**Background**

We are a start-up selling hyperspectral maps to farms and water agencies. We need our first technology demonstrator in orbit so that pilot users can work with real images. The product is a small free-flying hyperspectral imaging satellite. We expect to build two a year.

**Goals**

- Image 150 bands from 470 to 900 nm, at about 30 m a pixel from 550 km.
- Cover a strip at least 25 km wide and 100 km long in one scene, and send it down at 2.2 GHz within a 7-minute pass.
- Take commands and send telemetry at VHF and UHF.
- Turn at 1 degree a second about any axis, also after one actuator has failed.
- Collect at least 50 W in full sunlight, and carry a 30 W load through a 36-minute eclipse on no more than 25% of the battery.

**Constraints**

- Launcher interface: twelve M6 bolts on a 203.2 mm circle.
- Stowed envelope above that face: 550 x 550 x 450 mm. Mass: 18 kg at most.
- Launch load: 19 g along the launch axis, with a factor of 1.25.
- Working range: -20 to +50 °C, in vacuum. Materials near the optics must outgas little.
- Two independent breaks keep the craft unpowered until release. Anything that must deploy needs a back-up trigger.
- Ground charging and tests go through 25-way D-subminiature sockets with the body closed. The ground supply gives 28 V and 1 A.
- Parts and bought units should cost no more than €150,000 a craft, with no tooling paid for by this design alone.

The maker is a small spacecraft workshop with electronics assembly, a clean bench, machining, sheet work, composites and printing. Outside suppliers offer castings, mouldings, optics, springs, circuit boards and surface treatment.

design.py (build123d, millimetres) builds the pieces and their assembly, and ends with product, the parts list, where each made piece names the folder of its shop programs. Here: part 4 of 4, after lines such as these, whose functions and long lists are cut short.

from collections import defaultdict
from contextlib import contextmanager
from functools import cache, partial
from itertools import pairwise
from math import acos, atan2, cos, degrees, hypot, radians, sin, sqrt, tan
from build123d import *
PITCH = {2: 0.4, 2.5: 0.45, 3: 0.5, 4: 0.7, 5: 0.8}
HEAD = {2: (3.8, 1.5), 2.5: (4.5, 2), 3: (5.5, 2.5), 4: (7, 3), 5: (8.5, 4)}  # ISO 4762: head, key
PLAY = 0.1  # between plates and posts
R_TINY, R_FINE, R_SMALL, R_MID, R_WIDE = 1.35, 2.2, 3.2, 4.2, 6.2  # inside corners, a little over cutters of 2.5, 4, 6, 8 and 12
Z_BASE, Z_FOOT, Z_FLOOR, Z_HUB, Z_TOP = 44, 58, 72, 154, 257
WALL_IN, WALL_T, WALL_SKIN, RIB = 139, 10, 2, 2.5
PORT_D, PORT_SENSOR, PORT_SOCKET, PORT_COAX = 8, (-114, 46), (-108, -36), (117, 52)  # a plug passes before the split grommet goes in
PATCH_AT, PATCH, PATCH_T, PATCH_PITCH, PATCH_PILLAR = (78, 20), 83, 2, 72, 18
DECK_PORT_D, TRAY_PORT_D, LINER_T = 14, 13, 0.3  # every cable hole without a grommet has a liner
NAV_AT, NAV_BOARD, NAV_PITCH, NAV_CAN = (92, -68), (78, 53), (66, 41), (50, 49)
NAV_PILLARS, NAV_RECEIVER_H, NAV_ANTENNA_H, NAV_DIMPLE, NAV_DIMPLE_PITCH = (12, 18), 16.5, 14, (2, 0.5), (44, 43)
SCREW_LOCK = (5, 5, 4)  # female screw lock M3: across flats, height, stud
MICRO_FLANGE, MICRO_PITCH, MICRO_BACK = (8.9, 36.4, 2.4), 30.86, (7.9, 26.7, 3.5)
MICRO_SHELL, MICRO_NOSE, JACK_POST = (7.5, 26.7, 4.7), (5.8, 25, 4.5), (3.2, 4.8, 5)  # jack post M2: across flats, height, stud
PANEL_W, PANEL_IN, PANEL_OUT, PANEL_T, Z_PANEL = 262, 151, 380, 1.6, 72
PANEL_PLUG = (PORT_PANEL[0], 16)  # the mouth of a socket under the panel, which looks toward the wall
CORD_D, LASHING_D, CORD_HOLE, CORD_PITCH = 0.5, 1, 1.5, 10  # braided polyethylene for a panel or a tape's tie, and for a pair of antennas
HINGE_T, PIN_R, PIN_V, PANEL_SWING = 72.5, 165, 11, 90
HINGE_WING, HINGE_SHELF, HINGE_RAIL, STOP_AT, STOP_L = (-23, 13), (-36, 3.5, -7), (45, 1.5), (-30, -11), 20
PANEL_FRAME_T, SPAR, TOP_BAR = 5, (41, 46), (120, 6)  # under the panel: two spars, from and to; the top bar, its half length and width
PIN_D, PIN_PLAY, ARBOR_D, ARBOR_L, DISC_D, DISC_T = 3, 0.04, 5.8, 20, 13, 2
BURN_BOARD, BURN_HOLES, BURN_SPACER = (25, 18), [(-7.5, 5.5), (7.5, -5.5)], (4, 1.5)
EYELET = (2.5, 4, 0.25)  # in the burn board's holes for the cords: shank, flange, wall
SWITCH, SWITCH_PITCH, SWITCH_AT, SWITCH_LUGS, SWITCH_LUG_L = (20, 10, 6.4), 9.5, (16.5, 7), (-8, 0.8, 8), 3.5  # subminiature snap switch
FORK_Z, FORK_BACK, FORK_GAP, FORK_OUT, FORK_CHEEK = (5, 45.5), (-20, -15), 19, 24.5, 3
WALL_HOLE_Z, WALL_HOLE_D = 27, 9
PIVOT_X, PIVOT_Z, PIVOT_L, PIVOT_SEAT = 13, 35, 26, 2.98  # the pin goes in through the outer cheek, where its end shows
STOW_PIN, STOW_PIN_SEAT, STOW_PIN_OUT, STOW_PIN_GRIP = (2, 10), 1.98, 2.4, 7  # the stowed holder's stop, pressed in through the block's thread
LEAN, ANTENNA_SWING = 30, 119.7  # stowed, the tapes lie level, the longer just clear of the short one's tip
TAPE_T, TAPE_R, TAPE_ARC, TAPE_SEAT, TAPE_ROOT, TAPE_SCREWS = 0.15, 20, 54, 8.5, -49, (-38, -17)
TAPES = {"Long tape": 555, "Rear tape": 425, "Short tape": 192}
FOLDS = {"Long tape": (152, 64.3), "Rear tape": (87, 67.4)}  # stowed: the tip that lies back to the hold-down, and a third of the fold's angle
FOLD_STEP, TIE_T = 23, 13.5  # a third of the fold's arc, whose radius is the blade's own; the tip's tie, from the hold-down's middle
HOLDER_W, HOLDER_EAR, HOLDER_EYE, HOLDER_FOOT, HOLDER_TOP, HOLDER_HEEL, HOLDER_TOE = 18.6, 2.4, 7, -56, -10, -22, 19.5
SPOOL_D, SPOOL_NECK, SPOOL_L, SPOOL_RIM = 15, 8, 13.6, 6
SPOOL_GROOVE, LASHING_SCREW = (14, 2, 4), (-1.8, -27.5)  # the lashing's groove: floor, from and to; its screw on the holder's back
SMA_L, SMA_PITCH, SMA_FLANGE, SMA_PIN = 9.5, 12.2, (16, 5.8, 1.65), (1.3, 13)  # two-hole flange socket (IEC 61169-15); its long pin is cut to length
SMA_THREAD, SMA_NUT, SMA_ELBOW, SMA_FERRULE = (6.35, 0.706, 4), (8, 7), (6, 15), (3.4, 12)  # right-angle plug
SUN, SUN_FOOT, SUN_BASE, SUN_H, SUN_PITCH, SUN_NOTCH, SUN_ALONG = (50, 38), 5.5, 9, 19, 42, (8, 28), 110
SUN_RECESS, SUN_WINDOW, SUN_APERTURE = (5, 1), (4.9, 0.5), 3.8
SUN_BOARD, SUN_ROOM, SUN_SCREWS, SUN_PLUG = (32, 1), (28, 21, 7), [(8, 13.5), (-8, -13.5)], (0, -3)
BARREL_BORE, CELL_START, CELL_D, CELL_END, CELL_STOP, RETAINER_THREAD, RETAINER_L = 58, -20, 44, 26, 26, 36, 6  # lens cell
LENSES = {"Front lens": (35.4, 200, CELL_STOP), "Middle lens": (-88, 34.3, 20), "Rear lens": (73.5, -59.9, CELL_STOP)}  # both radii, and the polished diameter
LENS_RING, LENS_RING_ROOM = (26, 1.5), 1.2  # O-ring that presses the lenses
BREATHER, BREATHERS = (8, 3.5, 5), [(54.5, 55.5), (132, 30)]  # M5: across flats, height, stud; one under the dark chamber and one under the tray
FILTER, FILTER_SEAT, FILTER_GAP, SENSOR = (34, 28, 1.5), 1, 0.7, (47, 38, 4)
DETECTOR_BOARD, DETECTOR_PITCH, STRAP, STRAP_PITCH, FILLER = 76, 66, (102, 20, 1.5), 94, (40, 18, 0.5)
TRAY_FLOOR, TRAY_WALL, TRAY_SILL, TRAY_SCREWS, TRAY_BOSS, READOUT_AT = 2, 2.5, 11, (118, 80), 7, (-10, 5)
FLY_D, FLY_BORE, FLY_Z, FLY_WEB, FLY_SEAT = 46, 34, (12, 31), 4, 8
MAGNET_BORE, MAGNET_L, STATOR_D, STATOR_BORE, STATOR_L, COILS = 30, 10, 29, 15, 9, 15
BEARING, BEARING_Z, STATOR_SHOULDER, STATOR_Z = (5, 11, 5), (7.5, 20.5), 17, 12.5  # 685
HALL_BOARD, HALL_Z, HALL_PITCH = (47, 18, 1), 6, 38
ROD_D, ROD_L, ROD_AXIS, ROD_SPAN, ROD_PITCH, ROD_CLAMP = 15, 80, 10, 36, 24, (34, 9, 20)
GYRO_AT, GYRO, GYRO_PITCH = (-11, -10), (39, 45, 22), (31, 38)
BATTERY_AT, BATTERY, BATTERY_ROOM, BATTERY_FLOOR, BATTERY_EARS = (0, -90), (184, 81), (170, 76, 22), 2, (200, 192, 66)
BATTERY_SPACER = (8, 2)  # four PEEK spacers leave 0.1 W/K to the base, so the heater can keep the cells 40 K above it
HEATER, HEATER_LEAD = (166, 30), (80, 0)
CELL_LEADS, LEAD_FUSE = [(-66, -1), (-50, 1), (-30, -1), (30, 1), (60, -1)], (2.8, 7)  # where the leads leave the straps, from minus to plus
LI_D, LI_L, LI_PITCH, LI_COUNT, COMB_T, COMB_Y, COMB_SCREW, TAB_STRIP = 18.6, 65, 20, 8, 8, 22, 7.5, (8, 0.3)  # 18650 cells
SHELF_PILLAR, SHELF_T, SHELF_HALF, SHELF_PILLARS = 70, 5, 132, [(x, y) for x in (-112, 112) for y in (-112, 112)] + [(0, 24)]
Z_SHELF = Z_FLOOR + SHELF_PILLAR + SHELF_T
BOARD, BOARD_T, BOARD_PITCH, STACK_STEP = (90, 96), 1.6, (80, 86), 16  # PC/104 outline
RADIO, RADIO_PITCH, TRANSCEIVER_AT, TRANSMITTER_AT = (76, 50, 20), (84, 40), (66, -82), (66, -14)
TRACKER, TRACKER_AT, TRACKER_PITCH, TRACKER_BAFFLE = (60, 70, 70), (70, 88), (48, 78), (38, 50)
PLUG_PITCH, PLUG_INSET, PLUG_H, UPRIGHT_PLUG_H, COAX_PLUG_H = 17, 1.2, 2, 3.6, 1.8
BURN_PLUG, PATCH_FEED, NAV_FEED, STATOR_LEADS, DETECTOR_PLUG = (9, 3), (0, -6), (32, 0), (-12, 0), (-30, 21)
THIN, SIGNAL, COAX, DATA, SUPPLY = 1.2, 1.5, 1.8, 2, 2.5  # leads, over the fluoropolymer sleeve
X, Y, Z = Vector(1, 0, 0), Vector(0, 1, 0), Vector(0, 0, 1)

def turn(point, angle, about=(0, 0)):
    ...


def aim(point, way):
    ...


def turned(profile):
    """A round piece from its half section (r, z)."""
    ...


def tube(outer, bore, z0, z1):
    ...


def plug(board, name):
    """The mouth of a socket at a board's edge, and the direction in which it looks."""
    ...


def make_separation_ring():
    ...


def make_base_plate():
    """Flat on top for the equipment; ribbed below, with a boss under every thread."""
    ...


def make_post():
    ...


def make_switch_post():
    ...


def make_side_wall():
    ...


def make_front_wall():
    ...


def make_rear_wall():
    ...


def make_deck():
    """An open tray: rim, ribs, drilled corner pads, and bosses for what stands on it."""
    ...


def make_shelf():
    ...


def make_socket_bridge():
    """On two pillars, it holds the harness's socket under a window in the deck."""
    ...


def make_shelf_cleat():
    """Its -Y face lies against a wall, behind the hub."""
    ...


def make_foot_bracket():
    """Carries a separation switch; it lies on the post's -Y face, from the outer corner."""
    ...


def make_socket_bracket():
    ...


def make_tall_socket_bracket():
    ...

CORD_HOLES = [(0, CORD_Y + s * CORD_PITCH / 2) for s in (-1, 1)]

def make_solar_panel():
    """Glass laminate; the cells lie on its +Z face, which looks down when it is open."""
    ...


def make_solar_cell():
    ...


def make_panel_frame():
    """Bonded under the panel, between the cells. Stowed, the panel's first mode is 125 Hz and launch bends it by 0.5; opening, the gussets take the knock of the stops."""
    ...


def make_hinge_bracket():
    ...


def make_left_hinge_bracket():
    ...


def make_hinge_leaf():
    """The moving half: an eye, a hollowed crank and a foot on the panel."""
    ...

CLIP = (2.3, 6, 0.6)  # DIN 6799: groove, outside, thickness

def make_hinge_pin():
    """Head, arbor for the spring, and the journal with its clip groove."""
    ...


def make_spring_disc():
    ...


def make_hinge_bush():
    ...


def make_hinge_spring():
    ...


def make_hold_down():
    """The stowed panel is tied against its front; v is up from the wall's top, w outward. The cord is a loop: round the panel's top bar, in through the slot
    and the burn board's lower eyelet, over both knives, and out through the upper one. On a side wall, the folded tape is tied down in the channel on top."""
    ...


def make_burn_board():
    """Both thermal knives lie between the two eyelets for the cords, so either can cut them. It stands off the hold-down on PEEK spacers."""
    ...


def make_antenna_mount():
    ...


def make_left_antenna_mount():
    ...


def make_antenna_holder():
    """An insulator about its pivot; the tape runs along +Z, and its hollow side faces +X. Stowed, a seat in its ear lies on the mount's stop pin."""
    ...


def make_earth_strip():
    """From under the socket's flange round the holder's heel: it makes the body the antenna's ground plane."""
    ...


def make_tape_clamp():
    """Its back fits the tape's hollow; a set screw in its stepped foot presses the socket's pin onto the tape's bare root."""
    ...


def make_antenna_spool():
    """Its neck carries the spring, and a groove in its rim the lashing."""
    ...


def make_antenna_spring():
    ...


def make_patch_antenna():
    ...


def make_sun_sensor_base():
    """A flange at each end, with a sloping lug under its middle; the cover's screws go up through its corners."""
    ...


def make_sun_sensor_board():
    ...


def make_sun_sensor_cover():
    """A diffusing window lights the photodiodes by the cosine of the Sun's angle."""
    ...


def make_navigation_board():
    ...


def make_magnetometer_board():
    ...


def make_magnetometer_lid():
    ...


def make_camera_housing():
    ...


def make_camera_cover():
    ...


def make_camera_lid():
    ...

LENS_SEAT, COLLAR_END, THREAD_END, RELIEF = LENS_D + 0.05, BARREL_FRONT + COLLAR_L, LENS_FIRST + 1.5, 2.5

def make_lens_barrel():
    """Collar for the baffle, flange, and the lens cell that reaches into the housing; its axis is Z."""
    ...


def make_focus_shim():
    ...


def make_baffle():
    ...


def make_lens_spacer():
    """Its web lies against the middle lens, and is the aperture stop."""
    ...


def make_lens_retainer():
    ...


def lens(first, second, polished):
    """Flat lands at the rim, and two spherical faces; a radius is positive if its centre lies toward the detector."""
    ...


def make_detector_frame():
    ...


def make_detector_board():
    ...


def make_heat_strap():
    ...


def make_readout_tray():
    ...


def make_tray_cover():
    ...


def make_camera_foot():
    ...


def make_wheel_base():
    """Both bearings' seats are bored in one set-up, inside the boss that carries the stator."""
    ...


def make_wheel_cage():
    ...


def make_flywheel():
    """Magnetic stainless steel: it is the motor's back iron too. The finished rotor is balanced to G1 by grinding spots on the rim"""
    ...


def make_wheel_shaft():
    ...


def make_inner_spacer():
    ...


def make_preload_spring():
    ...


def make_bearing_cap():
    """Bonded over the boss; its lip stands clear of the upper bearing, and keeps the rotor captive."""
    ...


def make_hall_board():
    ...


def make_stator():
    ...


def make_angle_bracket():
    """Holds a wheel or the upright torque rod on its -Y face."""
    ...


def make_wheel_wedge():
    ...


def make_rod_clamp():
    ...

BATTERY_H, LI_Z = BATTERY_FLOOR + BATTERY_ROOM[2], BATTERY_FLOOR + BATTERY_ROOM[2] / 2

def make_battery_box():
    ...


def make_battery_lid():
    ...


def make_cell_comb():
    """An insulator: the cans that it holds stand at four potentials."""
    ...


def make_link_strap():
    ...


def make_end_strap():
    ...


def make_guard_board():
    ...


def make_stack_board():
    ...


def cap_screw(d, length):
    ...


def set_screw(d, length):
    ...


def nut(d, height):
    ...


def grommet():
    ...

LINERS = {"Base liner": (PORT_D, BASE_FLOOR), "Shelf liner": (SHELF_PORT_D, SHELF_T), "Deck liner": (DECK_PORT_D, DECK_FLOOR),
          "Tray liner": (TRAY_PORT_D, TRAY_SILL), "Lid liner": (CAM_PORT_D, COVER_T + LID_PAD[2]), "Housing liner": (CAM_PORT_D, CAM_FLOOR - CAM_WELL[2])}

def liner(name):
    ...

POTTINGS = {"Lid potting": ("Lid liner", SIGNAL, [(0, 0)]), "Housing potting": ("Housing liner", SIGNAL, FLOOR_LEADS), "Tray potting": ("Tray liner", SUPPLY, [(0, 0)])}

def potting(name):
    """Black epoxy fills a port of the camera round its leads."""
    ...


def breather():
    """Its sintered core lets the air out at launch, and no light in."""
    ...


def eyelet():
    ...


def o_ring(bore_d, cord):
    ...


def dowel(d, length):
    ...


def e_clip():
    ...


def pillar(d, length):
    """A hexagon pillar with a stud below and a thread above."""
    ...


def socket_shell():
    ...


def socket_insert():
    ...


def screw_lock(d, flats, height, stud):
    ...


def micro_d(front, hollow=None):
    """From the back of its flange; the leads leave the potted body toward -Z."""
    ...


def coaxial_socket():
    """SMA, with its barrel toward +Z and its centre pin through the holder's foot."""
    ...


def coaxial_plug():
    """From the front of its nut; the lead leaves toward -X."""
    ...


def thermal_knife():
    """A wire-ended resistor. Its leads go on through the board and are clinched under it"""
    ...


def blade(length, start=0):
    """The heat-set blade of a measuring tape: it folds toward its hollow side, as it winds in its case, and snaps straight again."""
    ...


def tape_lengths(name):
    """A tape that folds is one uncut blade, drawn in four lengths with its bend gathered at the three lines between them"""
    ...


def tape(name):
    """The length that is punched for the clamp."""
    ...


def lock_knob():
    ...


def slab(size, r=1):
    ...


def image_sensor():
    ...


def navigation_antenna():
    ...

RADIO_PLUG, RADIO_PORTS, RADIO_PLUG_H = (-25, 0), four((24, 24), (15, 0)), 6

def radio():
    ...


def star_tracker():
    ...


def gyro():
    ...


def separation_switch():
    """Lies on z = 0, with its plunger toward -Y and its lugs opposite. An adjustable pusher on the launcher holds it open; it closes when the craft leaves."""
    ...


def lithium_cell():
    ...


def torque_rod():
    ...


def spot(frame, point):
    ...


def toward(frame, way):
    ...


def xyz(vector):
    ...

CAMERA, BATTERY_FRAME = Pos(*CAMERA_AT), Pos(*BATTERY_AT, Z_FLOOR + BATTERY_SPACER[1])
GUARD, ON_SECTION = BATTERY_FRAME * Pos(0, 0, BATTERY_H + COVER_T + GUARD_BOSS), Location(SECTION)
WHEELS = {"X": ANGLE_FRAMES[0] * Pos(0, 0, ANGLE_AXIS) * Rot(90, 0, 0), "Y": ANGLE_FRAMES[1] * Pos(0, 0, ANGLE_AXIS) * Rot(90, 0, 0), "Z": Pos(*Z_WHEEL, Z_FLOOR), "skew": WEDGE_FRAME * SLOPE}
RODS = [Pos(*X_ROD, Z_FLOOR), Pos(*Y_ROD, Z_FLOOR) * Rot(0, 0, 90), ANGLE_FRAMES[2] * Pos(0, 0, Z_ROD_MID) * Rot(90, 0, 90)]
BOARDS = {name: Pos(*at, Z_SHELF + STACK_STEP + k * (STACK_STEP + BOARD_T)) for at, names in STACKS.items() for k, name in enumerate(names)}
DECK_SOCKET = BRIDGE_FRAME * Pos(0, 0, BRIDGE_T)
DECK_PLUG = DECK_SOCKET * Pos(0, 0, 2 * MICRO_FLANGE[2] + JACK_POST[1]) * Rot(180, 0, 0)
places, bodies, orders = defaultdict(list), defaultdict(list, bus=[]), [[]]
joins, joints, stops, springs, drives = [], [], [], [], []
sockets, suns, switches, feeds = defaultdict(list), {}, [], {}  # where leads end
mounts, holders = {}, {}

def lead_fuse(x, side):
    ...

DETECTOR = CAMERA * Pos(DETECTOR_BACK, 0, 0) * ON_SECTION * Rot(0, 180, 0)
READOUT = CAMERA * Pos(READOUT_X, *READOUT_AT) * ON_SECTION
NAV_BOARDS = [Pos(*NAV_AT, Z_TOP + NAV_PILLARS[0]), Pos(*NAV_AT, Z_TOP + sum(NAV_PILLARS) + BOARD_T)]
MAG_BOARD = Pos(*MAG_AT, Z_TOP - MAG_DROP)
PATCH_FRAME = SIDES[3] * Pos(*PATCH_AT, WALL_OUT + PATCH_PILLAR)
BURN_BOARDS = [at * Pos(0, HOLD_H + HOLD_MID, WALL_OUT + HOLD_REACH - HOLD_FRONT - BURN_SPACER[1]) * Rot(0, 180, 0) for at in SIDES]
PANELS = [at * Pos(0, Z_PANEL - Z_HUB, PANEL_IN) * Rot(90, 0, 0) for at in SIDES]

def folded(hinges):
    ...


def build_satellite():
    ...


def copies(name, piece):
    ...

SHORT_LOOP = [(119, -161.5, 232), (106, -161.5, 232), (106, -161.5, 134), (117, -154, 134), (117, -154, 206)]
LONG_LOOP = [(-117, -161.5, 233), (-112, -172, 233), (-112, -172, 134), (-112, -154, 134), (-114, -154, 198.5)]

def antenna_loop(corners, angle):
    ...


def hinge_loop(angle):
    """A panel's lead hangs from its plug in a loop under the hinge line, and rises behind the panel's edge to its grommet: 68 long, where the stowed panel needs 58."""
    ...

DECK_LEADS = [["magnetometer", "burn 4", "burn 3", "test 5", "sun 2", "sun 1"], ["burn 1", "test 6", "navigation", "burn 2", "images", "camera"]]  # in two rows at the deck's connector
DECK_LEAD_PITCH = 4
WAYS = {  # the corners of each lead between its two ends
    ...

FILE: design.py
    "burn 1": [(15, -32, 194), (23, -32, 194), (23, -75, 194), (5, -75, 184)],
    "panel 2": [*hinge_loop(90), (133, -22, 80), (133, -111, 80), (133, -111, 153), (-56, -111, 153), (-56, -111, 167), (-66, -111, 167)],
    "burn 2, deck": [(131, -9, 288), (131, -9, 234), (105, -9, 234), (105, -9, 224), (70, -22, 224), (35, -22, 224), (35, -22, 238), (15, -20, 238)],
    "burn 2": [(15, -20, 191), (-2, -20, 191), (-2, -58, 191), (-12, -58, 184)],
    "panel 3": [*hinge_loop(180), (22, 134, 80), (22, 134, 113), (-97, 134, 113), (-97, 134, 152), (-97, -50, 152), (-116, -50, 152), (-116, -50, 167)],
    "burn 3, deck": [(9, 140, 288), (9, 140, 264), (9, 131, 257), (9, 131, 234), (-3, 113, 234), (-3, 113, 224), (-11, -23, 224), (-11, -23, 242), (11, -24, 242)],
    "burn 3": [(11, -24, 208), (-58, -24, 208), (-58, -4, 208), (-58, -4, 184)],
    "panel 4": [*hinge_loop(270), (-134, 22, 80), (-134, -66, 80), (-134, -66, 167)],
    "burn 4, deck": [(-131, 9, 288), (-131, 9, 234), (-105, 18, 234), (-105, 18, 224), (-60, -25, 224), (-7, -25, 224), (-7, -25, 242), (11, -28, 242)],
    "burn 4": [(11, -28, 211), (-74.5, -28, 211), (-74.5, -4, 211), (-74.5, -4, 184)],
    "switch 1": [(154, -158, 78), (146, -158, 78), (146, -158, 56), (146, -146, 56), (141, -141, 56), (141, -98, 56), (141, -98, 41), (133, -98, 41), (133, -98, 67), (121, -98, 67), (121, -98, 140), (-49, -98, 140), (-49, -98, 159), (-49, -111, 159), (-49, -111, 167)],
    "switch 2": [(-154, 158, 78), (-146, 158, 78), (-146, 158, 56), (-146, 146, 56), (-141, 141, 56), (-141, 96, 56), (-141, 96, 41), (-133, 96, 41), (-133, 96, 67), (-122, 96, 67), (-122, 96, 75), (-136, 96, 75), (-136, -32, 75), (-136, -32, 167)],
    "X wheel": [(-79, -42, 103), (-79, -42, 133), (-79, 18, 133), (-79, 18, 151), (-10, 18, 151), (-10, 30, 151), (-10, 30, 167)],
    "Y wheel": [(-74, 79, 103), (-74, 79, 138), (-74, 64, 138), (-10, 64, 138), (-10, 64, 167)],
    "Z wheel": [(79, -20, 81), (79, 10, 81), (-7, 10, 81), (-7, 60, 81), (-7, 60, 167), (-7, 48, 167)],
    "skew wheel": [(45, 88, 102), (45, 98, 102), (45, 98, 140), (45, 81, 140), (-4, 81, 140), (-4, 81, 167), (-12, 81, 167), (-15, 82, 167)],
    "rod 1": [(70, 120, 88), (70, 120, 140), (-8, 120, 140), (-8, 64, 140), (-8, 64, 184)],
    "rod 2": [(112, 42, 88), (135, 42, 88), (135, 42, 153), (-13, 42, 153), (-13, 42, 170), (-13, 48, 176), (-13, 48, 184)],
    "rod 3": [(-124, 68, 184), (-113, 68, 184), (-109, 64, 184)],
    "sun 1, deck": [(-1, 43, 282), (-1, 70, 282), (-1, 70, 238), (3, 109, 238), (3, 109, 224), (-4, -17, 224), (-4, -17, 242), (11, -12, 242)],
    "sun 1": [(11, -12, 208), (-27, -12, 208), (-27, 110, 208), (-53.5, 110, 208), (-53.5, 110, 184)],
    "sun 2, deck": [(-1, 91, 350), (-1, 97, 344), (-1, 97, 282), (-6, 70, 282), (-6, 70, 238), (1, 109, 238), (1, 109, 224), (-6, -19, 224), (-6, -19, 242), (11, -16, 242)],
    "sun 2": [(11, -16, 211), (-30, -16, 211), (-30, 113, 211), (-70.5, 113, 211), (-70.5, 113, 184)],
    "sun 3": [(-90, -146, 217), (-114, -146, 217), (-114, -146, 201.5), (-114, -5, 201.5), (-114, -5, 184), (-88, -5, 184)],
    "sun 4": [(146, -90, 217), (146, -114, 217), (146, -114, 200), (134, -114, 200), (134, -60, 200), (-36.5, -60, 200), (-36.5, 2, 200), (-36.5, 2, 184)],
    "sun 5": [(90, 146, 217), (114, 146, 217), (114, 146, 201.5), (114, 134, 201.5), (-87.5, 134, 201.5), (-87.5, 134, 184)],
    "sun 6": [(-145, 90, 217), (-145, 90, 178), (-152, 90, 168), (-152, 111, 168), (-134, 111, 168), (-134, 48, 168), (-134, 48, 184)],
    "sun 7": [(5, 40, 132), (5, 68, 132), (5, 68, 174), (5, 118, 174), (-36.5, 118, 174), (-36.5, 118, 184)],
    "gyro": [(-11, -10, 138), (-11, 30, 138), (-33, 30, 138), (-33, 30, 150), (-7, 30, 150), (-7, 30, 184)],
    "tracker": [(1, 88, 182), (-5, 82, 182), (-10, 82, 182), (-14, 82, 184)],
    "magnetometer, deck": [(9, -98, 252), (9, -98, 242), (0, -50, 242), (0, -32, 242), (11, -32, 242)],
    "magnetometer": [(11, -32, 208), (-70.5, -32, 208), (-70.5, 0, 208), (-70.5, 2, 184)],
    "camera, deck": [(80, 68.5, 277), (80, 68.5, 252), (80, 63, 238), (80, 63, 224), (35, -14, 224), (35, -14, 242), (15, -12, 242)],
    "camera": [(15, -12, 202), (6, -3, 202), (6, 73, 202)],
    "detector": [(56, 116, 346), (81, 116, 346)],
    "navigation, deck": [(46, -68, 273), (46, -68, 242), (46, -24, 242), (15, -24, 242)],
    "navigation": [(15, -24, 202), (2, -24, 202), (2, 39, 202)],
    "patch feed": [(-159, -78, 168), (-151, -78, 174), (-24, -78, 174), (-17, -78, 180), (-10, -78, 180), (-1, -69, 180), (69, -69, 180), (69, -26, 180)],
    "right antenna": [*antenna_loop(SHORT_LOOP, 0), (117, -94, 206), (93, -94, 206)],
    "left antenna": [*antenna_loop(SHORT_LOOP, 180), (-117, 130, 206), (-43, 130, 206), (-43, 130, 189), (-43, -70, 189), (69, -70, 189)],
    "near antenna": [*antenna_loop(LONG_LOOP, 0), (-114, -133, 198.5), (69, -133, 198.5), (69, -94, 198.5)],
    "far antenna": [*antenna_loop(LONG_LOOP, 180), (114, 127, 198.5), (114, 127, 220), (114, 36, 220), (114, 36, 206), (114, -70, 206), (93, -70, 206)],
    "test 1": [(-108, -162, 126), (-108, -154, 126), (-108, -146, 118), (-108, -134, 118), (-108, -134, 188), (-108, 3, 188), (-108, 3, 202), (-79, 3, 202)],
    "test link 1": [(-109, -162, 110), (-109, -148, 110), (-109, -148, 118), (-118, -148, 127), (-118, -148, 179), (-118, -162, 179)],
    "test 2": [(162, -108, 126), (154, -108, 126), (146, -108, 118), (133, -108, 118), (133, 62, 118), (133, 62, 140), (-3, 62, 140), (-3, 62, 190), (-3, 56, 202)],
    "test link 2": [(162, -109, 110), (148, -109, 110), (148, -109, 118), (148, -118, 127), (148, -118, 179), (162, -118, 179)],
    "test 3": [(108, 162, 126), (108, 154, 126), (108, 146, 118), (108, 134, 118), (-62, 134, 118), (-62, 134, 183), (-62, 110, 183), (-62, 110, 202)],
    "test link 3": [(109, 162, 110), (109, 148, 110), (109, 148, 118), (118, 148, 127), (118, 148, 179), (118, 162, 179)],
    "test 4": [(-162.5, 109, 126), (-162.5, 109, 154), (-130, 109, 154), (-130, 109, 202), (-130, 48, 202)],
    "test 5, deck": [(-54, 96, 270), (-54, 96, 260), (-20, 96, 260), (-20, 96, 238), (-1, 110, 238), (-1, 110, 224), (-8, -21, 224), (-8, -21, 242), (11, -20, 242)],
    "test 5": [(11, -20, 211), (-33, -20, 211), (-33, 64, 211), (-112, 64, 211), (-112, 64, 202)],
    "test 6, deck": [(33, -93, 278), (33, -93, 238), (40, -86, 238), (40, -28, 238), (15, -28, 238)],
    "test 6": [(15, -28, 206), (-62, -28, 206), (-62, 2, 206), (-62, 6, 202)],
    "umbilical": [(-162.5, 104, 110), (-162.5, 104, 132), (-156, 113, 146), (-128, 113, 150), (-128, 40, 150), (-128, 25, 162), (-128, -72, 162), (-128, -84, 167)],
}


def edge_plug(board, name, at=None, aside=0, thickness=BOARD_T):
    mouth, angle = plug(board, name)
    return (BOARDS[board] if at is None else at) * aim((*turn((0, aside), angle, mouth), thickness + PLUG_H), turn((1, 0), angle))

def leads():
    """Name, diameter, the two ends with their +Z along the lead, and the body that carries the first end."""
    power, release, driver, attitude, computer = (partial(edge_plug, name) for name in BOARDS)
    guard = partial(edge_plug, "Guard board", at=GUARD)
    transceiver, transmitter = (Pos(*at, Z_SHELF + RADIO[2] + RADIO_PLUG_H) for at in (TRANSCEIVER_AT, TRANSMITTER_AT))
    yield "cell 0", DATA, lead_fuse(*CELL_LEADS[0]) * Pos(0, 0, LEAD_FUSE[1] / 2), guard("even cells", aside=-2), "bus"
    for k, (d, name, pin) in enumerate(((THIN, "odd cells", 1), (THIN, "even cells", 0), (THIN, "odd cells", -1), (DATA, "even cells", 2)), 1):
        yield f"cell {k}", d, lead_fuse(*CELL_LEADS[k]) * Pos(0, 0, LEAD_FUSE[1]), guard(name, aside=pin), "bus"
    yield "heater", SIGNAL, BATTERY_FRAME * Pos(*HEATER_LEAD, LI_Z - LI_D / 2), guard("heater"), "bus"
    yield "pack", SUPPLY, guard("pack"), power("battery"), "bus"
    for name, board in (("wheels", driver), ("attitude", attitude), ("computer", computer), ("release", release)):
        yield name, SUPPLY, power(name), board("supply"), "bus"
    yield "transceiver", SUPPLY, power("transceiver"), transceiver * Pos(*RADIO_PLUG), "bus"
    yield "transmitter", SUPPLY, power("transmitter"), transmitter * Pos(*RADIO_PLUG) * Pos(0, -5), "bus"
    yield "images", SUPPLY, edge_plug("Readout board", "transmitter", READOUT), transmitter * Pos(*RADIO_PLUG) * Pos(0, 5), "bus"
    for k, (panel, burn) in enumerate(zip(PANELS, BURN_BOARDS), 1):
        yield f"panel {k}", SIGNAL, panel * aim((*PANEL_PLUG, PANEL_T + PLUG_H), -Y), power(f"panel {k}"), f"panel {k}"
        yield f"burn {k}", THIN, burn * Pos(*BURN_PLUG, BOARD_T + UPRIGHT_PLUG_H), release(f"burn {k}"), "bus"
    for k, seat in enumerate(switches, 1):
        yield f"switch {k}", THIN, seat * aim((SWITCH_LUGS[0], SWITCH[1] - 7 + SWITCH_LUG_L, SWITCH[2] / 2), Y), power(f"switch {k}"), "bus"
    for name, at in WHEELS.items():
        yield f"{name} wheel", DATA, edge_plug("Hall board", "driver", at * Pos(0, 0, HALL_Z), thickness=HALL_BOARD[2]), driver(f"{name} wheel"), "bus"
        yield f"{name} phases", SIGNAL, at * Pos(*STATOR_LEADS, HALL_Z + HALL_BOARD[2]), at * aim((*STATOR_LEADS, STATOR_Z), -Z), "bus"
    for k, at in enumerate(RODS, 1):
        yield f"rod {k}", THIN, at * aim((ROD_L / 2 - 4, 0, ROD_AXIS + ROD_D / 2 - THIN), X), attitude(f"rod {k}"), "bus"
    for k, at in suns.items():
        yield f"sun {k}", SIGNAL, at * aim((*SUN_PLUG, SUN_BASE - SUN_BOARD[1] - UPRIGHT_PLUG_H), -Z), attitude(f"sun {k}"), "bus"
    yield "gyro", DATA, Pos(*GYRO_AT, Z_FLOOR + GYRO[2]), attitude("gyro"), "bus"
    yield "tracker", DATA, aim((TRACKER_AT[0] - TRACKER[0] / 2, TRACKER_AT[1], Z_SHELF + TRACKER[2] / 2), -X), attitude("tracker"), "bus"
    yield "magnetometer", SIGNAL, edge_plug("Magnetometer board", "attitude", MAG_BOARD), attitude("magnetometer"), "bus"
    yield "camera", SUPPLY, edge_plug("Readout board", "computer", READOUT), computer("camera"), "bus"
    yield "detector", 0.3, DETECTOR * aim((*DETECTOR_PLUG, -1), -X), edge_plug("Readout board", "detector", READOUT, DETECTOR_PLUG[1] - READOUT_AT[1]), "bus"
    yield "navigation", DATA, edge_plug("Receiver board", "computer", NAV_BOARDS[0]), computer("navigation"), "bus"
    yield "navigation feed", COAX, NAV_BOARDS[0] * Pos(*NAV_FEED, BOARD_T + COAX_PLUG_H), NAV_BOARDS[1] * aim((*NAV_FEED, -COAX_PLUG_H), -Z), "bus"
    yield "patch feed", COAX, PATCH_FRAME * aim((*PATCH_FEED, -COAX_PLUG_H), -Z), transmitter * Pos(*RADIO_PORTS[0]), "bus"
    for (body, feed), port in zip(feeds.items(), (2, 1, 0, 3)):
        yield body, COAX, feed, transceiver * Pos(*RADIO_PORTS[port]), body
    cups = {k: [face * aim((x, 0, -7), -Z) for face in faces for x in (-8, 8)] for k, faces in sorted(sockets.items())}
    for k, cup in cups.items():
        yield f"test {k}", SIGNAL, cup[0], computer(f"test {k}"), "bus"
        if len(cup) > 2:
            yield f"test link {k}", SIGNAL, cup[1], cup[3], "bus"
    yield "umbilical", DATA, cups[4][1], power("umbilical"), "bus"


def parted_leads():
    """The leads, with those from the deck parted at its connector."""
    contacts = {name: ((i - 0.5) * DECK_LEAD_PITCH, (k - (len(row) - 1) / 2) * DECK_LEAD_PITCH) for i, row in enumerate(DECK_LEADS) for k, name in enumerate(row)}
    for name, d, first, last, body in leads():
        if name in contacts:
            x, y = contacts[name]
            yield f"{name}, deck", d, first, DECK_PLUG * aim((x, -y, -MICRO_BACK[2]), -Z), body
            first = DECK_SOCKET * aim((x, y, -MICRO_BACK[2]), -Z)
        yield name, d, first, last, body


def cable(d, corners, r, body="bus"):
    """From a body along the bus, with its corners rounded to r."""
    points = [Vector(p) for p in corners]
    runs = [(b - a).normalized() for a, b in pairwise(points)]
    through = [[body, xyz(points[0]), xyz(runs[0])]]
    for corner, (before, after) in zip(points[1:], pairwise(runs)):
        back = r * tan(radians(before.get_angle(after)) / 2)
        if (corner - before * back - Vector(through[-1][1])).dot(before) > 0.3:
            through.append(["bus", xyz(corner - before * back), xyz(before)])
        through.append(["bus", xyz(corner + after * back), xyz(after)])
    return {"d": d, "finish": "black plastic", "through": through + [["bus", xyz(points[-1]), xyz(runs[-1])]]}


def harness():
    """Each corner is rounded to three diameters, and to 3 at least."""
    return [cable(d, [first.position, *WAYS.get(name, []), last.position], max(3 * d, 3), body) for name, d, first, last, body in parted_leads()]


def release_cords():
    (x, low), (_, high), bend = *CORD_HOLES, 3 * CORD_D
    top = PANEL_T + PANEL_FRAME_T + CORD_D / 2
    way = [((x, low, -2), Z), ((x, low, top - bend), Z), ((x, low + bend, top), Y), ((x, high - bend, top), Y), ((x, high, top - bend), -Z), ((x, high, -2), -Z)]
    return [{"d": CORD_D, "finish": "white plastic", "through": [[f"panel {k}", xyz(spot(at, p)), xyz(toward(at, run))] for p, run in way]} for k, at in enumerate(PANELS, 1)]


def lashings():
    y, r, back = sum(SPOOL_GROOVE[1:]) / 2 - SPOOL_L / 2, (SPOOL_GROOVE[0] + LASHING_D) / 2 + PLAY, -HOLDER_EYE - LASHING_D / 2
    wound = [((back, LASHING_SCREW[1]), 90), ((back, LASHING_SCREW[1] + 4), 90), ((back - 1, HOLDER_TOP - 1.5), 90), ((back + 2, HOLDER_TOP + 1.5), 0)] + [(turn((r, 0), a), a + 90) for a in range(-90, 136, 45)]
    loose = [(turn((x - PIVOT_X, WALL_HOLE_Z - PIVOT_Z), LEAN), 180 + LEAN) for x in FORK_BACK[::-1]]
    return [{"d": LASHING_D, "finish": "white plastic",
             "through": [[on, xyz(spot(at, (n, y, u))), xyz(toward(at, (cos(radians(a)), 0, sin(radians(a)))))] for on, way in ((body, wound), ("bus", loose)) for (n, u), a in way]}
            for body, at in holders.items()]


# The tip's tie is hitched to the hold-down beside its window, and presses the tip and the tape under it into the channel.
# The fold's tie is hitched in the facing mount's oval hole, and crosses the tape inside the fold; the long tape's then goes in through the cheek's hole and out through the back wall's.
# Each is drawn to 2 N and ends in a spliced eye on the upper strand of the panel's loop, between the hold-down's front and the burn board
TIE_HITCH, FOLD_HITCH = (TIE_T, -150.5, 289), (149.5, -141, 288)
TIE_EYE = [(TIE_T, -170.2, 293.4), (5, -170.2, 293.4), (0.5, -170.2, 290.5)]
TIE_WAYS = {  # the wall's angle, the way over the tip, and the way through the fold
    "Long tape": (0, [(TIE_T, -152, 309.5), (TIE_T, -157, 311.2), (TIE_T, -166, 311.2), (TIE_T, -171.4, 309.5)],
                  [(140, -149, 304.8), (140, -175.1, 304.8), (142, -175.1, 283), (142, -168, 283), (137, -162, 286), (128, -162, 286)]),
    "Rear tape": (180, [(TIE_T, -152, 313.3), (TIE_T, -157, 315.2), (TIE_T, -166, 315.2), (TIE_T, -171.4, 313.3)], [(70, -152, 304.5), (45, -171.4, 304.5)]),
}


def tape_ties():
    return [cable(CORD_D, antenna_loop([hitch, *way, *TIE_EYE], angle), 3 * CORD_D)
            for angle, *ways in TIE_WAYS.values() for hitch, way in zip((TIE_HITCH, FOLD_HITCH), ways)]


if __name__ == "__main__":
    build_satellite()
    assembly = Compound(children=[
        *copies("Base plate", make_base_plate()),  # Base plate
        *copies("Separation ring", make_separation_ring()),  # Separation ring
        *copies("Gold post", make_post()),  # Gold post
        *copies("Post", make_post()),  # Post
        *copies("Switch post", make_switch_post()),  # Switch post
        *copies("Side wall", make_side_wall()),  # Side wall
        *copies("Front wall", make_front_wall()),  # Front wall
        *copies("Rear wall", make_rear_wall()),  # Rear wall
        *copies("Deck", make_deck()),  # Deck
        *copies("Shelf", make_shelf()),  # Shelf
        *copies("Shelf cleat", make_shelf_cleat()),  # Shelf cleat
        *copies("Socket bridge", make_socket_bridge()),  # Socket bridge
        *copies("Foot bracket", make_foot_bracket()),  # Foot bracket
        *copies("Socket bracket", make_socket_bracket()),  # Socket bracket
        *copies("Tall socket bracket", make_tall_socket_bracket()),  # Tall socket bracket
        *copies("Solar panel", make_solar_panel()),  # Solar panel
        *copies("Hinge bracket", make_hinge_bracket()),  # Hinge bracket
        *copies("Left hinge bracket", make_left_hinge_bracket()),  # Left hinge bracket
        *copies("Hinge leaf", make_hinge_leaf()),  # Hinge leaf
        *copies("Panel frame", make_panel_frame()),  # Panel frame
        *copies("Hinge pin", make_hinge_pin()),  # Hinge pin
        *copies("Spring disc", make_spring_disc()),  # Spring disc
        *copies("Hinge bush", make_hinge_bush()),  # Hinge bush
        *copies("Hinge spring", make_hinge_spring()),  # Hinge spring
        *copies("Hold-down", make_hold_down()),  # Hold-down
        *copies("Burn board", make_burn_board()),  # Burn board
        *copies("Antenna mount", make_antenna_mount()),  # Antenna mount
        *copies("Left antenna mount", make_left_antenna_mount()),  # Left antenna mount
        *copies("Antenna holder", make_antenna_holder()),  # Antenna holder
        *copies("Tape clamp", make_tape_clamp()),  # Tape clamp
        *copies("Earth strip", make_earth_strip()),  # Earth strip
        *copies("Antenna spool", make_antenna_spool()),  # Antenna spool
        *copies("Antenna spring", make_antenna_spring()),  # Antenna spring
        *copies("Patch antenna", make_patch_antenna()),  # Patch antenna
        *copies("Sun sensor base", make_sun_sensor_base()),  # Sun sensor base
        *copies("Sun sensor board", make_sun_sensor_board()),  # Sun sensor board
        *copies("Sun sensor cover", make_sun_sensor_cover()),  # Sun sensor cover
        *copies("Receiver board", make_navigation_board()),  # Receiver board
        *copies("Antenna board", make_navigation_board()),  # Antenna board
        *copies("Magnetometer board", make_magnetometer_board()),  # Magnetometer board
        *copies("Magnetometer lid", make_magnetometer_lid()),  # Magnetometer lid
        *copies("Camera housing", make_camera_housing()),  # Camera housing
        *copies("Camera cover", make_camera_cover()),  # Camera cover
        *copies("Camera lid", make_camera_lid()),  # Camera lid
        *copies("Lens barrel", make_lens_barrel()),  # Lens barrel
        *copies("Focus shim", make_focus_shim()),  # Focus shim
        *copies("Baffle", make_baffle()),  # Baffle
        *copies("Lens spacer", make_lens_spacer()),  # Lens spacer
        *copies("Lens retainer", make_lens_retainer()),  # Lens retainer
        *copies("Detector frame", make_detector_frame()),  # Detector frame
        *copies("Detector board", make_detector_board()),  # Detector board
        *copies("Heat strap", make_heat_strap()),  # Heat strap
        *copies("Readout tray", make_readout_tray()),  # Readout tray
        *copies("Readout board", make_stack_board()),  # Readout board
        *copies("Tray cover", make_tray_cover()),  # Tray cover
        *copies("Camera foot", make_camera_foot()),  # Camera foot
        *copies("Wheel base", make_wheel_base()),  # Wheel base
        *copies("Wheel cage", make_wheel_cage()),  # Wheel cage
        *copies("Flywheel", make_flywheel()),  # Flywheel
        *copies("Wheel shaft", make_wheel_shaft()),  # Wheel shaft
        *copies("Inner spacer", make_inner_spacer()),  # Inner spacer
        *copies("Preload spring", make_preload_spring()),  # Preload spring
        *copies("Bearing cap", make_bearing_cap()),  # Bearing cap
        *copies("Hall board", make_hall_board()),  # Hall board
        *copies("Angle bracket", make_angle_bracket()),  # Angle bracket
        *copies("Wheel wedge", make_wheel_wedge()),  # Wheel wedge
        *copies("Rod clamp", make_rod_clamp()),  # Rod clamp
        *copies("Battery box", make_battery_box()),  # Battery box
        *copies("Battery lid", make_battery_lid()),  # Battery lid
        *copies("Cell comb", make_cell_comb()),  # Cell comb
        *copies("Link strap", make_link_strap()),  # Link strap
        *copies("End strap", make_end_strap()),  # End strap
        *copies("Guard board", make_guard_board()),  # Guard board
        *copies("Power board", make_stack_board()),  # Power board
        *copies("Release board", make_stack_board()),  # Release board
        *copies("Wheel driver board", make_stack_board()),  # Wheel driver board
        *copies("Attitude board", make_stack_board()),  # Attitude board
        *copies("Computer board", make_stack_board()),  # Computer board
        *copies("Solar cell", make_solar_cell()),  # Solar cell
        *copies("Front lens", lens(*LENSES["Front lens"])),  # Front lens
        *copies("Middle lens", lens(*LENSES["Middle lens"])),  # Middle lens
        *copies("Rear lens", lens(*LENSES["Rear lens"])),  # Rear lens
        *copies("Sun window", turned(tube(SUN_WINDOW[0], 0, 0, SUN_WINDOW[1]))),  # Sun window
        *copies("Graded filter", slab(FILTER, R_FINE)),  # Graded filter
        *copies("Image sensor", image_sensor()),  # Image sensor
        *copies("Gap filler", slab(FILLER)),  # Gap filler
        *copies("Thermal knife", thermal_knife()),  # Thermal knife
        *copies("Cord eyelet", eyelet()),  # Cord eyelet
        *copies("Burn spacer", turned(tube(BURN_SPACER[0], 2.2, 0, BURN_SPACER[1]))),  # Burn spacer
        *copies("Long tape", tape("Long tape")),  # Long tape
        *copies("Long tape lower fold", blade(FOLD_STEP)),  # Long tape lower fold
        *copies("Long tape upper fold", blade(FOLD_STEP)),  # Long tape upper fold
        *copies("Long tape tip", blade(FOLDS["Long tape"][0])),  # Long tape tip
        *copies("Rear tape", tape("Rear tape")),  # Rear tape
        *copies("Rear tape lower fold", blade(FOLD_STEP)),  # Rear tape lower fold
        *copies("Rear tape upper fold", blade(FOLD_STEP)),  # Rear tape upper fold
        *copies("Rear tape tip", blade(FOLDS["Rear tape"][0])),  # Rear tape tip
        *copies("Short tape", tape("Short tape")),  # Short tape
        *copies("Stator", make_stator()),  # Stator
        *copies("Magnet ring", turned(tube(FLY_BORE - 0.05, MAGNET_BORE, 0, MAGNET_L))),  # Magnet ring
        *copies("Bearing outer ring", turned(tube(BEARING[1], 7.3, 0, BEARING[2]))),  # Bearing outer ring
        *copies("Bearing inner ring", turned(tube(6.9, BEARING[0], 0, BEARING[2]))),  # Bearing inner ring
        *copies("Torque rod", torque_rod()),  # Torque rod
        *copies("Gyro", gyro()),  # Gyro
        *copies("Star tracker", star_tracker()),  # Star tracker
        *copies("Transceiver", radio()),  # Transceiver
        *copies("Transmitter", radio()),  # Transmitter
        *copies("Navigation receiver", slab((*NAV_CAN, NAV_RECEIVER_H))),  # Navigation receiver
        *copies("Navigation antenna", navigation_antenna()),  # Navigation antenna
        *copies("Lithium cell", lithium_cell()),  # Lithium cell
        *copies("Battery heater", slab((*HEATER, (BATTERY_ROOM[2] - LI_D) / 2))),  # Battery heater
        *copies("Battery spacer", turned(tube(BATTERY_SPACER[0], 3.2, 0, BATTERY_SPACER[1]))),  # Battery spacer
        *copies("Lead fuse", turned(tube(LEAD_FUSE[0], 0, 0, LEAD_FUSE[1]))),  # Lead fuse
        *copies("Separation switch", separation_switch()),  # Separation switch
        *copies("Socket shell", socket_shell()),  # Socket shell
        *copies("Socket insert", socket_insert()),  # Socket insert
        *copies("Screw lock", screw_lock(3, *SCREW_LOCK)),  # Screw lock
        *copies("Deck socket", micro_d(MICRO_SHELL, MICRO_NOSE)),  # Deck socket
        *copies("Deck plug", micro_d(MICRO_NOSE)),  # Deck plug
        *copies("Jack post", screw_lock(2, *JACK_POST)),  # Jack post
        *copies("Coaxial socket", coaxial_socket()),  # Coaxial socket
        *copies("Coaxial plug", coaxial_plug()),  # Coaxial plug
        *copies("Lock knob", lock_knob()),  # Lock knob
        *copies("Pivot pin", dowel(PIN_D, PIVOT_L)),  # Pivot pin
        *copies("Stow pin", dowel(*STOW_PIN)),  # Stow pin
        *copies("E-clip", e_clip()),  # E-clip
        *copies("Washer M2", turned(tube(5, 2.2, 0, 0.3))),  # Washer M2
        *copies("Washer M3", turned(tube(7, 3.2, 0, 0.5))),  # Washer M3
        *copies("Set screw M3x4", set_screw(3, 4)),  # Set screw M3x4
        *copies("Grommet", grommet()),  # Grommet
        *copies("Base liner", liner("Base liner")),  # Base liner
        *copies("Shelf liner", liner("Shelf liner")),  # Shelf liner
        *copies("Deck liner", liner("Deck liner")),  # Deck liner
        *copies("Tray liner", liner("Tray liner")),  # Tray liner
        *copies("Lid liner", liner("Lid liner")),  # Lid liner
        *copies("Housing liner", liner("Housing liner")),  # Housing liner
        *copies("Lid potting", potting("Lid potting")),  # Lid potting
        *copies("Housing potting", potting("Housing potting")),  # Housing potting
        *copies("Tray potting", potting("Tray potting")),  # Tray potting
        *copies("Breather", breather()),  # Breather
        *copies("Lens ring", o_ring(*LENS_RING)),  # Lens ring
        *copies("Nut M3", nut(3, 2.4)),  # Nut M3
        *copies("Set screw M3x20", set_screw(3, STOP_L)),  # Set screw M3x20
        *copies("Pillar M4x70", pillar(4, SHELF_PILLAR)),  # Pillar M4x70
        *copies("Pillar M3x12", pillar(3, NAV_PILLARS[0])),  # Pillar M3x12
        *copies("Pillar M3x16", pillar(3, STACK_STEP)),  # Pillar M3x16
        *copies("Pillar M3x18", pillar(3, NAV_PILLARS[1])),  # Pillar M3x18
        *copies("Screw M2x4", cap_screw(2, 4)),  # Screw M2x4
        *copies("Screw M2x5", cap_screw(2, 5)),  # Screw M2x5
        *copies("Screw M2x6", cap_screw(2, 6)),  # Screw M2x6
        *copies("Screw M2x8", cap_screw(2, 8)),  # Screw M2x8
        *copies("Screw M2x10", cap_screw(2, 10)),  # Screw M2x10
        *copies("Screw M2.5x6", cap_screw(2.5, 6)),  # Screw M2.5x6
        *copies("Screw M2.5x10", cap_screw(2.5, 10)),  # Screw M2.5x10
        *copies("Screw M2.5x12", cap_screw(2.5, 12)),  # Screw M2.5x12
        *copies("Screw M3x6", cap_screw(3, 6)),  # Screw M3x6
        *copies("Screw M3x8", cap_screw(3, 8)),  # Screw M3x8
        *copies("Screw M3x10", cap_screw(3, 10)),  # Screw M3x10
        *copies("Screw M3x12", cap_screw(3, 12)),  # Screw M3x12
        *copies("Screw M3x14", cap_screw(3, 14)),  # Screw M3x14
        *copies("Screw M3x20", cap_screw(3, 20)),  # Screw M3x20
        *copies("Screw M4x10", cap_screw(4, 10)),  # Screw M4x10
        *copies("Screw M4x12", cap_screw(4, 12)),  # Screw M4x12
        *copies("Screw M4x16", cap_screw(4, 16)),  # Screw M4x16
        *copies("Screw M5x16", cap_screw(5, 16)),  # Screw M5x16
    ])

    AL, POM, FR4, SPRING = "aluminium 6061-T6", "acetal (POM)", "FR4", "stainless spring steel 301"
    BLACK, BLUE, GOLD, PALE, TAN, BROWN, BARE = "#232325 anodised aluminium", "#1f5fc0 anodised aluminium", "#b8860b anodised aluminium", "#9a9ab0 anodised aluminium", "#d2ae72 anodised aluminium", "#7a3428 anodised aluminium", "aluminium"
    GREEN, LIME, TAN_BOARD = "#1d6b35 plastic", "#55b822 plastic", "#c49a66 plastic"

    def made(folder, material, finish, **more):
        return {"folder": folder, "material": material, "finish": finish, **more}

    def unit(name, grams, finish, material=None, **more):
        return {"bought": name, "grams": grams, "finish": finish, **({"material": material} if material else {}), **more}

    def thread(male, d, z0, z1, pitch=None):
        return {"male": male, "d": d, "pitch": pitch or PITCH[d], "from": [0, 0, z0], "to": [0, 0, z1]}

    def hex_pillar(d, length):
        """Aluminium, to lead the heat of what it carries into the structure."""
        return unit(f"hexagon pillar M{d} x {length}, male-female, aluminium", round(0.0023 * HEAD[d][0] ** 2 * length, 1), "aluminium", AL,
                    threads=[thread(True, d, 0, -6), thread(False, d, length, length - 2 * d - 1)])

    MOTOR, D_SUB = "frameless brushless outer-rotor motor, 10 poles, 15 coils, 5 V 2 W", "D-sub socket DB-25S, solder cups"
    WHEEL_BEARING = "ball bearing 685 ZZ, 5 x 11 x 5, stainless 440C, clearance C3, PFPE vacuum grease"
    PANEL_JOINTS, ANTENNA_JOINTS, WHEEL_JOINTS = ([j["name"] for j in joints if word in j["name"]] for word in ("panel", "antenna", "wheel"))

    product = {
        "name": "Hyperspectral imaging nanosatellite",
        "yearly": 2,
        "pieces": {
            "Base plate": made("base_plate", AL, BLACK),
            "Separation ring": made("separation_ring", "aluminium 7075-T6", "#232325 paint"),
            "Gold post": made("post", AL, GOLD),
            "Post": made("post", AL, PALE),
            "Switch post": made("switch_post", AL, PALE),
            "Side wall": made("side_wall", AL, BLACK),
            "Front wall": made("front_wall", AL, BLACK),
            "Rear wall": made("rear_wall", AL, BLACK),
            "Deck": made("deck", AL, BLACK),
            "Shelf": made("shelf", AL, BLACK),
            "Shelf cleat": made("shelf_cleat", AL, BARE),
            "Socket bridge": made("socket_bridge", AL, BARE),
            "Foot bracket": made("foot_bracket", AL, BLACK),
            "Socket bracket": made("socket_bracket", AL, BLACK),
            "Tall socket bracket": made("tall_socket_bracket", AL, BLACK),
            "Solar panel": made("solar_panel", FR4, TAN_BOARD),
            "Hinge bracket": made("hinge_bracket", AL, BLACK),
            "Left hinge bracket": made("left_hinge_bracket", AL, BLACK),
            "Hinge leaf": made("hinge_leaf", AL, BLACK),
            "Panel frame": made("panel_frame", "aluminium 7075-T6", "#232325 paint"),
            "Hinge pin": made("hinge_pin", "stainless steel 420", "blackened steel"),
            "Spring disc": made("spring_disc", POM, "black plastic"),
            "Hinge bush": made("hinge_bush", POM, "black plastic"),
            "Hinge spring": made("hinge_spring", SPRING, "blackened steel", flexible=True),
            "Hold-down": made("hold_down", AL, BLACK),
            "Burn board": made("burn_board", FR4, GREEN),
            "Antenna mount": made("antenna_mount", AL, BLUE),
            "Left antenna mount": made("left_antenna_mount", AL, BLUE),
            "Antenna holder": made("antenna_holder", "phenolic laminate", "black plastic"),
            "Tape clamp": made("tape_clamp", AL, BLACK),
            "Earth strip": made("earth_strip", "phosphor bronze", "gold"),
            "Antenna spool": made("antenna_spool", AL, BLUE),
            "Antenna spring": made("antenna_spring", SPRING, "stainless steel", flexible=True),
            "Patch antenna": made("patch_antenna", FR4, TAN_BOARD),
            "Sun sensor base": made("sun_sensor_base", AL, BROWN),
            "Sun sensor board": made("sun_sensor_board", FR4, GREEN),
            "Sun sensor cover": made("sun_sensor_cover", AL, TAN),
            "Receiver board": made("receiver_board", FR4, LIME),
            "Antenna board": made("antenna_board", FR4, LIME),
            "Magnetometer board": made("magnetometer_board", FR4, GREEN),
            "Magnetometer lid": made("magnetometer_lid", AL, BLACK),
            "Camera housing": made("camera_housing", AL, BLACK),
            "Camera cover": made("camera_cover", AL, BLACK),
            "Camera lid": made("camera_lid", AL, BLACK),
            "Lens barrel": made("lens_barrel", AL, BLACK, threads=[thread(False, RETAINER_THREAD, CELL_START, THREAD_END - RELIEF, 1)]),
            "Focus shim": made("focus_shim", AL, BLACK),
            "Baffle": made("baffle", AL, BLACK),
            "Lens spacer": made("lens_spacer", AL, BLACK),
            "Lens retainer": made("lens_retainer", AL, BLACK, threads=[thread(True, RETAINER_THREAD, -RETAINER_L, 0, 1)]),
            "Detector frame": made("detector_frame", AL, BLACK),
            "Detector board": made("detector_board", FR4, GREEN),
            "Heat strap": made("heat_strap", "copper", "copper"),
            "Readout tray": made("readout_tray", AL, BLACK),
            "Readout board": made("readout_board", FR4, GREEN),
            "Tray cover": made("tray_cover", AL, BLACK),
            "Camera foot": made("camera_foot", "titanium grade 2", "titanium"),
            "Wheel base": made("wheel_base", AL, BARE),
            "Wheel cage": made("wheel_cage", AL, BARE),
            "Flywheel": made("flywheel", "stainless steel 430", "stainless steel"),
            "Wheel shaft": made("wheel_shaft", "stainless steel 303", "stainless steel"),
            "Inner spacer": made("inner_spacer", "stainless steel 303", "stainless steel"),
            "Preload spring": made("preload_spring", "stainless steel 304", "stainless steel"),
            "Bearing cap": made("bearing_cap", AL, BARE),
            "Hall board": made("hall_board", FR4, GREEN),
            "Angle bracket": made("angle_bracket", AL, BARE),
            "Wheel wedge": made("wheel_wedge", AL, BARE),
            "Rod clamp": made("rod_clamp", AL, BARE),
            "Battery box": made("battery_box", AL, BARE),
            "Battery lid": made("battery_lid", AL, BARE),
            "Cell comb": made("cell_comb", "phenolic laminate", "#7a4a26 plastic"),

            "Link strap": made("link_strap", "steel DC01", "nickel"),
            "End strap": made("end_strap", "steel DC01", "nickel"),
            "Guard board": made("guard_board", FR4, GREEN),
            "Power board": made("power_board", FR4, GREEN),
            "Release board": made("release_board", FR4, GREEN),
            "Wheel driver board": made("wheel_driver_board", FR4, GREEN),
            "Attitude board": made("attitude_board", FR4, GREEN),
            "Computer board": made("computer_board", FR4, GREEN),
            "Solar cell": unit("triple-junction solar cell 80 x 40 with cover glass, tabs and bypass diode, 2.4 V 0.5 A", 3.6, "#141a3c plastic", "glass"),
            "Front lens": unit("meniscus lens 30 mm, N-SK16, coated", 15, "clear", "glass"),
            "Middle lens": unit("biconcave lens 30 mm, F2, coated", 11, "clear", "glass"),
            "Rear lens": unit("biconvex lens 30 mm, N-PSK53A, coated", 15, "clear", "glass"),
            "Sun window": unit("matt amber diffuser disc 4.9 x 0.5", 0.1, "#c9a260 plastic", "polyimide"),
            "Graded filter": unit("linear variable band-pass filter 34 x 28, 470 to 900 nm, 150 bands", 3, "clear", "glass"),
            "Image sensor": unit("CMOS image sensor CMV12000, 237 pins, 4096 x 3072, 5.5 um, LVDS, 1.9, 3.0 and 3.3 V, 2 W", 14, "#2b2440 plastic"),
            "Gap filler": unit("two-part gap filler, 3 W/m K, insulating, low outgassing, cured in place", 1, "#d9a0b0 plastic", "silicone"),
            "Thermal knife": unit("wire-ended resistor 0204 as a thermal knife, 12 ohm, 5 V 2 W for 10 s", 0.1, "#e8e4da plastic", "alumina"),
            "Cord eyelet": unit(f"tubular eyelet {EYELET[0]} x {EYELET[2]}, nickel-plated brass", 0.06, "nickel", "brass", set=True),
            "Burn spacer": unit(f"PEEK spacer {BURN_SPACER[0]} x 2.2 x {BURN_SPACER[1]}", 0.1, "#b8a888 plastic", "PEEK"),
            **{piece: unit(f"curved measuring-tape blade 19 x {TAPE_T}, heat set and painted, cut to {whole} and punched", round(0.0223 * length, 1), "black paint", SPRING, flexible=True)
               for name, whole in TAPES.items() for piece, length in tape_lengths(name).items()},
            "Stator": unit(MOTOR, 20, "copper"),
            "Magnet ring": unit(MOTOR, 15, "nickel"),
            "Bearing outer ring": unit(WHEEL_BEARING, 1.3, "stainless steel"),
            "Bearing inner ring": unit(WHEEL_BEARING, 0.6, "stainless steel"),
            "Torque rod": unit("magnetic torque rod 15 x 80, 0.8 A m2, 5 V 0.5 W", 75, "copper"),
            "Gyro": unit("three-axis MEMS gyro, RS-422, 5 V 1.2 W", 55, "#c8732a paint"),
            "Star tracker": unit("star tracker with baffle, RS-422, 5 V 1.5 W", 450, BLACK),
            "Transceiver": unit("VHF/UHF transceiver with four MMCX antenna ports, CAN, 5 V 4 W", 140, GOLD),
            "Transmitter": unit("S-band transmitter, 2.2 GHz, 10 Mbit/s by LVDS, CAN, 14 V 10 W", 150, GOLD),
            "Navigation receiver": unit("GNSS receiver module in its shield can, 3.3 V 1 W", 45, TAN),
            "Navigation antenna": unit("active GNSS patch antenna module, 3.3 V 0.05 W", 60, "#dcc496 plastic"),
            "Lithium cell": unit("lithium-ion cell 18650, 3.6 V 3.4 Ah, for charging at 2 A or more, in a nickel-plated steel can", 47, "#3f7fc0 plastic", "steel DC01"),
            "Battery heater": unit("silicone heater pad 14 V 4 W with thermistor, thermostat and thermal fuse", 12, "#b5502c plastic"),
            "Battery spacer": unit(f"PEEK spacer {BATTERY_SPACER[0]} x 3.2 x {BATTERY_SPACER[1]}", 0.1, "#b8a888 plastic", "PEEK"),
            "Lead fuse": unit("wire-ended subminiature fuse 2.8 x 7, 7 A, sleeved", 0.3, "#3a8a4a plastic"),
            "Separation switch": unit("subminiature snap switch, plunger, changeover, 30 V 5 A", 2, "black plastic"),
            "Socket shell": unit(D_SUB, 7, GOLD),
            "Socket insert": unit(D_SUB, 5, "#3aa596 plastic"),
            "Screw lock": unit("female screw lock M3 for D-sub sockets", 0.8, "blackened steel", "stainless steel 303", threads=[thread(True, 3, 0, -SCREW_LOCK[2]), thread(False, 3, SCREW_LOCK[1], 1)]),
            "Deck socket": unit("Micro-D socket, 51 ways, MIL-DTL-83513, 3 A a contact", 5, "nickel"),
            "Deck plug": unit("Micro-D plug, 51 ways, MIL-DTL-83513, 3 A a contact", 5, "nickel"),
            "Jack post": unit("jack post M2 for Micro-D sockets", 0.3, "stainless steel", "stainless steel 303", threads=[thread(True, 2, 0, -JACK_POST[2]), thread(False, 2, JACK_POST[1], 1)]),
            "Coaxial socket": unit("SMA flange socket, 50 ohm", 3, "#d8cf2a brass", "brass", threads=[thread(True, SMA_THREAD[0], SMA_L, 4, SMA_THREAD[1])]),
            "Coaxial plug": unit("SMA right-angle crimp plug for RG178, 50 ohm", 4, "blackened steel", "brass", threads=[thread(False, SMA_THREAD[0], 0, SMA_THREAD[2], SMA_THREAD[1])]),
            "Lock knob": unit("thumb screw M3 x 5, red, to be removed before flight", 1.5, "#c81414 paint", threads=[thread(True, 3, 0, -5)]),
            "Pivot pin": {"bought": f"ISO2338 {PIN_D}x{PIVOT_L}"},
            "Stow pin": {"bought": f"ISO2338 {STOW_PIN[0]}x{STOW_PIN[1]}"},
            "E-clip": {"bought": f"DIN6799 {CLIP[0]}"},
            "Grommet": unit(f"split silicone grommet for a {PORT_D} mm hole in {WALL_SKIN} mm plate", 0.2, "black rubber", "silicone"),
            **{name: unit(f"polyimide sleeve {d} x {LINER_T}, cut to {length}", max(0.1, round(0.0045 * d * LINER_T * length, 1)), "#b8741a plastic", "polyimide") for name, (d, length) in LINERS.items()},
            **{name: unit(f"black epoxy potting paste, opaque, low outgassing, {grams} g, cured in place", grams, "black plastic", "resin") for name, grams in zip(POTTINGS, (0.5, 0.3, 1.6))},
            "Breather": unit("sintered stainless breather plug M5", 1.6, "stainless steel", "stainless steel 316", threads=[thread(True, 5, 0, -BREATHER[2])]),
            "Lens ring": unit(f"O-ring {LENS_RING[0]} x {LENS_RING[1]} FKM", 0.5, "black rubber", "rubber FKM"),
            "Nut M3": {"bought": "ISO4032 M3", "finish": "stainless steel"},
            "Washer M2": {"bought": "ISO7089 M2"},
            "Washer M3": {"bought": "ISO7089 M3"},
            f"Pillar M4x{SHELF_PILLAR}": hex_pillar(4, SHELF_PILLAR),
            **{f"Pillar M3x{length}": hex_pillar(3, length) for length in (*NAV_PILLARS, STACK_STEP, PATCH_PILLAR)},
            **{name: {"bought": ("ISO4762 " if name.startswith("Screw") else "ISO4026 ") + name.split()[-1], "finish": "stainless steel"} for name in places if name.startswith(("Screw M", "Set screw M"))},
        },
        "bodies": dict(bodies),
        "joins": joins,
        "joints": joints,
        "stops": stops,
        "springs": springs,
        "drives": drives,
        # Sun, 28.8 V 0.5 A a panel, and 40 V when cold and open: twelve cells, lead "panel n", a diode and the 60 V charger on the power board (16.8 V, 4 A at most).
        # Ground, 28 V 1 A: lead "umbilical" from the front wall's socket to the charger, which draws 0.9 A from it at most and needs no controller. A plug in that socket holds the bus off until launch.
        # Battery, 14.4 V 4 A: four pairs of cells, a 7 A fuse on each strap but the minus one, leads "cell n" (two wires at each end of the pack), guard board with a 5 A fuse, lead "pack".
        # Bus, 14.4 V 4 A: battery and charger lie behind two switches in series in the plus lead, each closed by a separation switch of its own (leads "switch n").
        #   It feeds the heater (0.3 A, back along lead "pack", then "heater"), both converters, and through an electronic fuse the transmitter (0.7 A), whose outlet has a four-way socket, 2 A a contact, that no six-way supply lead fits.
        # 5 V 5 A, first converter, 3.1 A at most: leads "attitude" (1 A), "computer" (1.5 A, with camera and navigation receiver) and "release" (0.5 A), and the power board's controller.
        # 5 V 5 A, second converter, 2.8 A at most: leads "wheels" (2 A) and "transceiver" (0.8 A). Every outlet has CAN and a current-limited switch; only the computer's is on at the start,
        #   so the power board's controller is a third inhibit for the knives and the radios. Each controller board makes its own 3.3 V, and the attitude board that of its sensors.
        # Wheel motors, 0.6 A peak, three at a time, and their Hall latches: four STSPIN233 on the wheel driver board, leads "X wheel" to "skew wheel", then "phases".
        #   Each bridge has its own enable, standby and fault lines. Braking returns 1.7 W a wheel at most, which a chopper on that board burns from 5.4 V on (7 W); a thermal fuse bonded to its resistors opens their lead at 121 C.
        # Torque rods, 0.1 A: three DRV8837 on the attitude board, leads "rod n". Thermal knives, 0.42 A for 10 s, one at a time: eight switches on the release board, leads "burn n".
        # Seven Sun sensors and magnetometer (I2C), gyro and star tracker (RS-422, each behind a switch): attitude board. Camera (RS-422) and navigation receiver, each behind a switch, and test sockets: computer board.
        #   Every RS-422 pair has a TVS array at its socket. The leads "gyro" and "tracker" have seven ways, the last for the shield, so neither changes places with the six-way supply lead.
        # Images: sensor, lead "detector" (LVDS), readout board with its memory and card, lead "images" (LVDS, 10 Mbit/s), transmitter.
        # What stands on the deck, and the knives, are reached through the deck's Micro-D plug: each of their twelve leads has a half on the deck and a half in the body.
        "cables": harness() + release_cords() + lashings() + tape_ties(),
        "order": orders[0],
        # The camera sees 30 m a pixel from 550 km. It reads 150 bands of 1024 columns 58 times a second, while the wheels pitch the craft back so that the ground passes four times slower.
        # A scene of 70 s is 940 MB at 12 bits, and 470 MB packed, which one pass of 6.5 minutes brings down.
        # Stowed for launch; the side walls' cords free two panels and the long tapes, which snap straight and free the short ones; the other panels open; the wheels turn the camera onto its track.
        "show": [
            {"move": {**dict.fromkeys(PANEL_JOINTS, PANEL_SWING), **dict.fromkeys(ANTENNA_JOINTS[:2], ANTENNA_SWING), **folded(joints)}, "seconds": 0.7},
            {"move": dict.fromkeys(ANTENNA_JOINTS[2:], ANTENNA_SWING), "seconds": 0.5},
            {"move": folded(joints), "seconds": 0.6},
            {"move": dict.fromkeys([*PANEL_JOINTS[::2], *ANTENNA_JOINTS[2:], *folded(joints)], 0), "seconds": 1.2},
            {"move": dict.fromkeys(ANTENNA_JOINTS[:2], 0), "seconds": 0.6},
            {"move": dict.fromkeys(PANEL_JOINTS[1::2], 0), "seconds": 1.2},
            {"move": dict.fromkeys(WHEEL_JOINTS, 1440), "seconds": 1.5, "steady": True},
        ],
        "spec": {"grams": 15000, "volts": 14.4, "watts": 30, "hot": {"Battery heater-1": 30},
                 "loads": [{"on": "Camera housing-1", "newtons": 620, "way": [0, 0, -1]}, {"on": "Shelf-1", "newtons": 400, "way": [0, 0, -1]},
                           {"on": "Shelf-1", "newtons": 400, "way": [1, 0, 0]}]},  # launch: 19 g with a factor of 1.25
    }
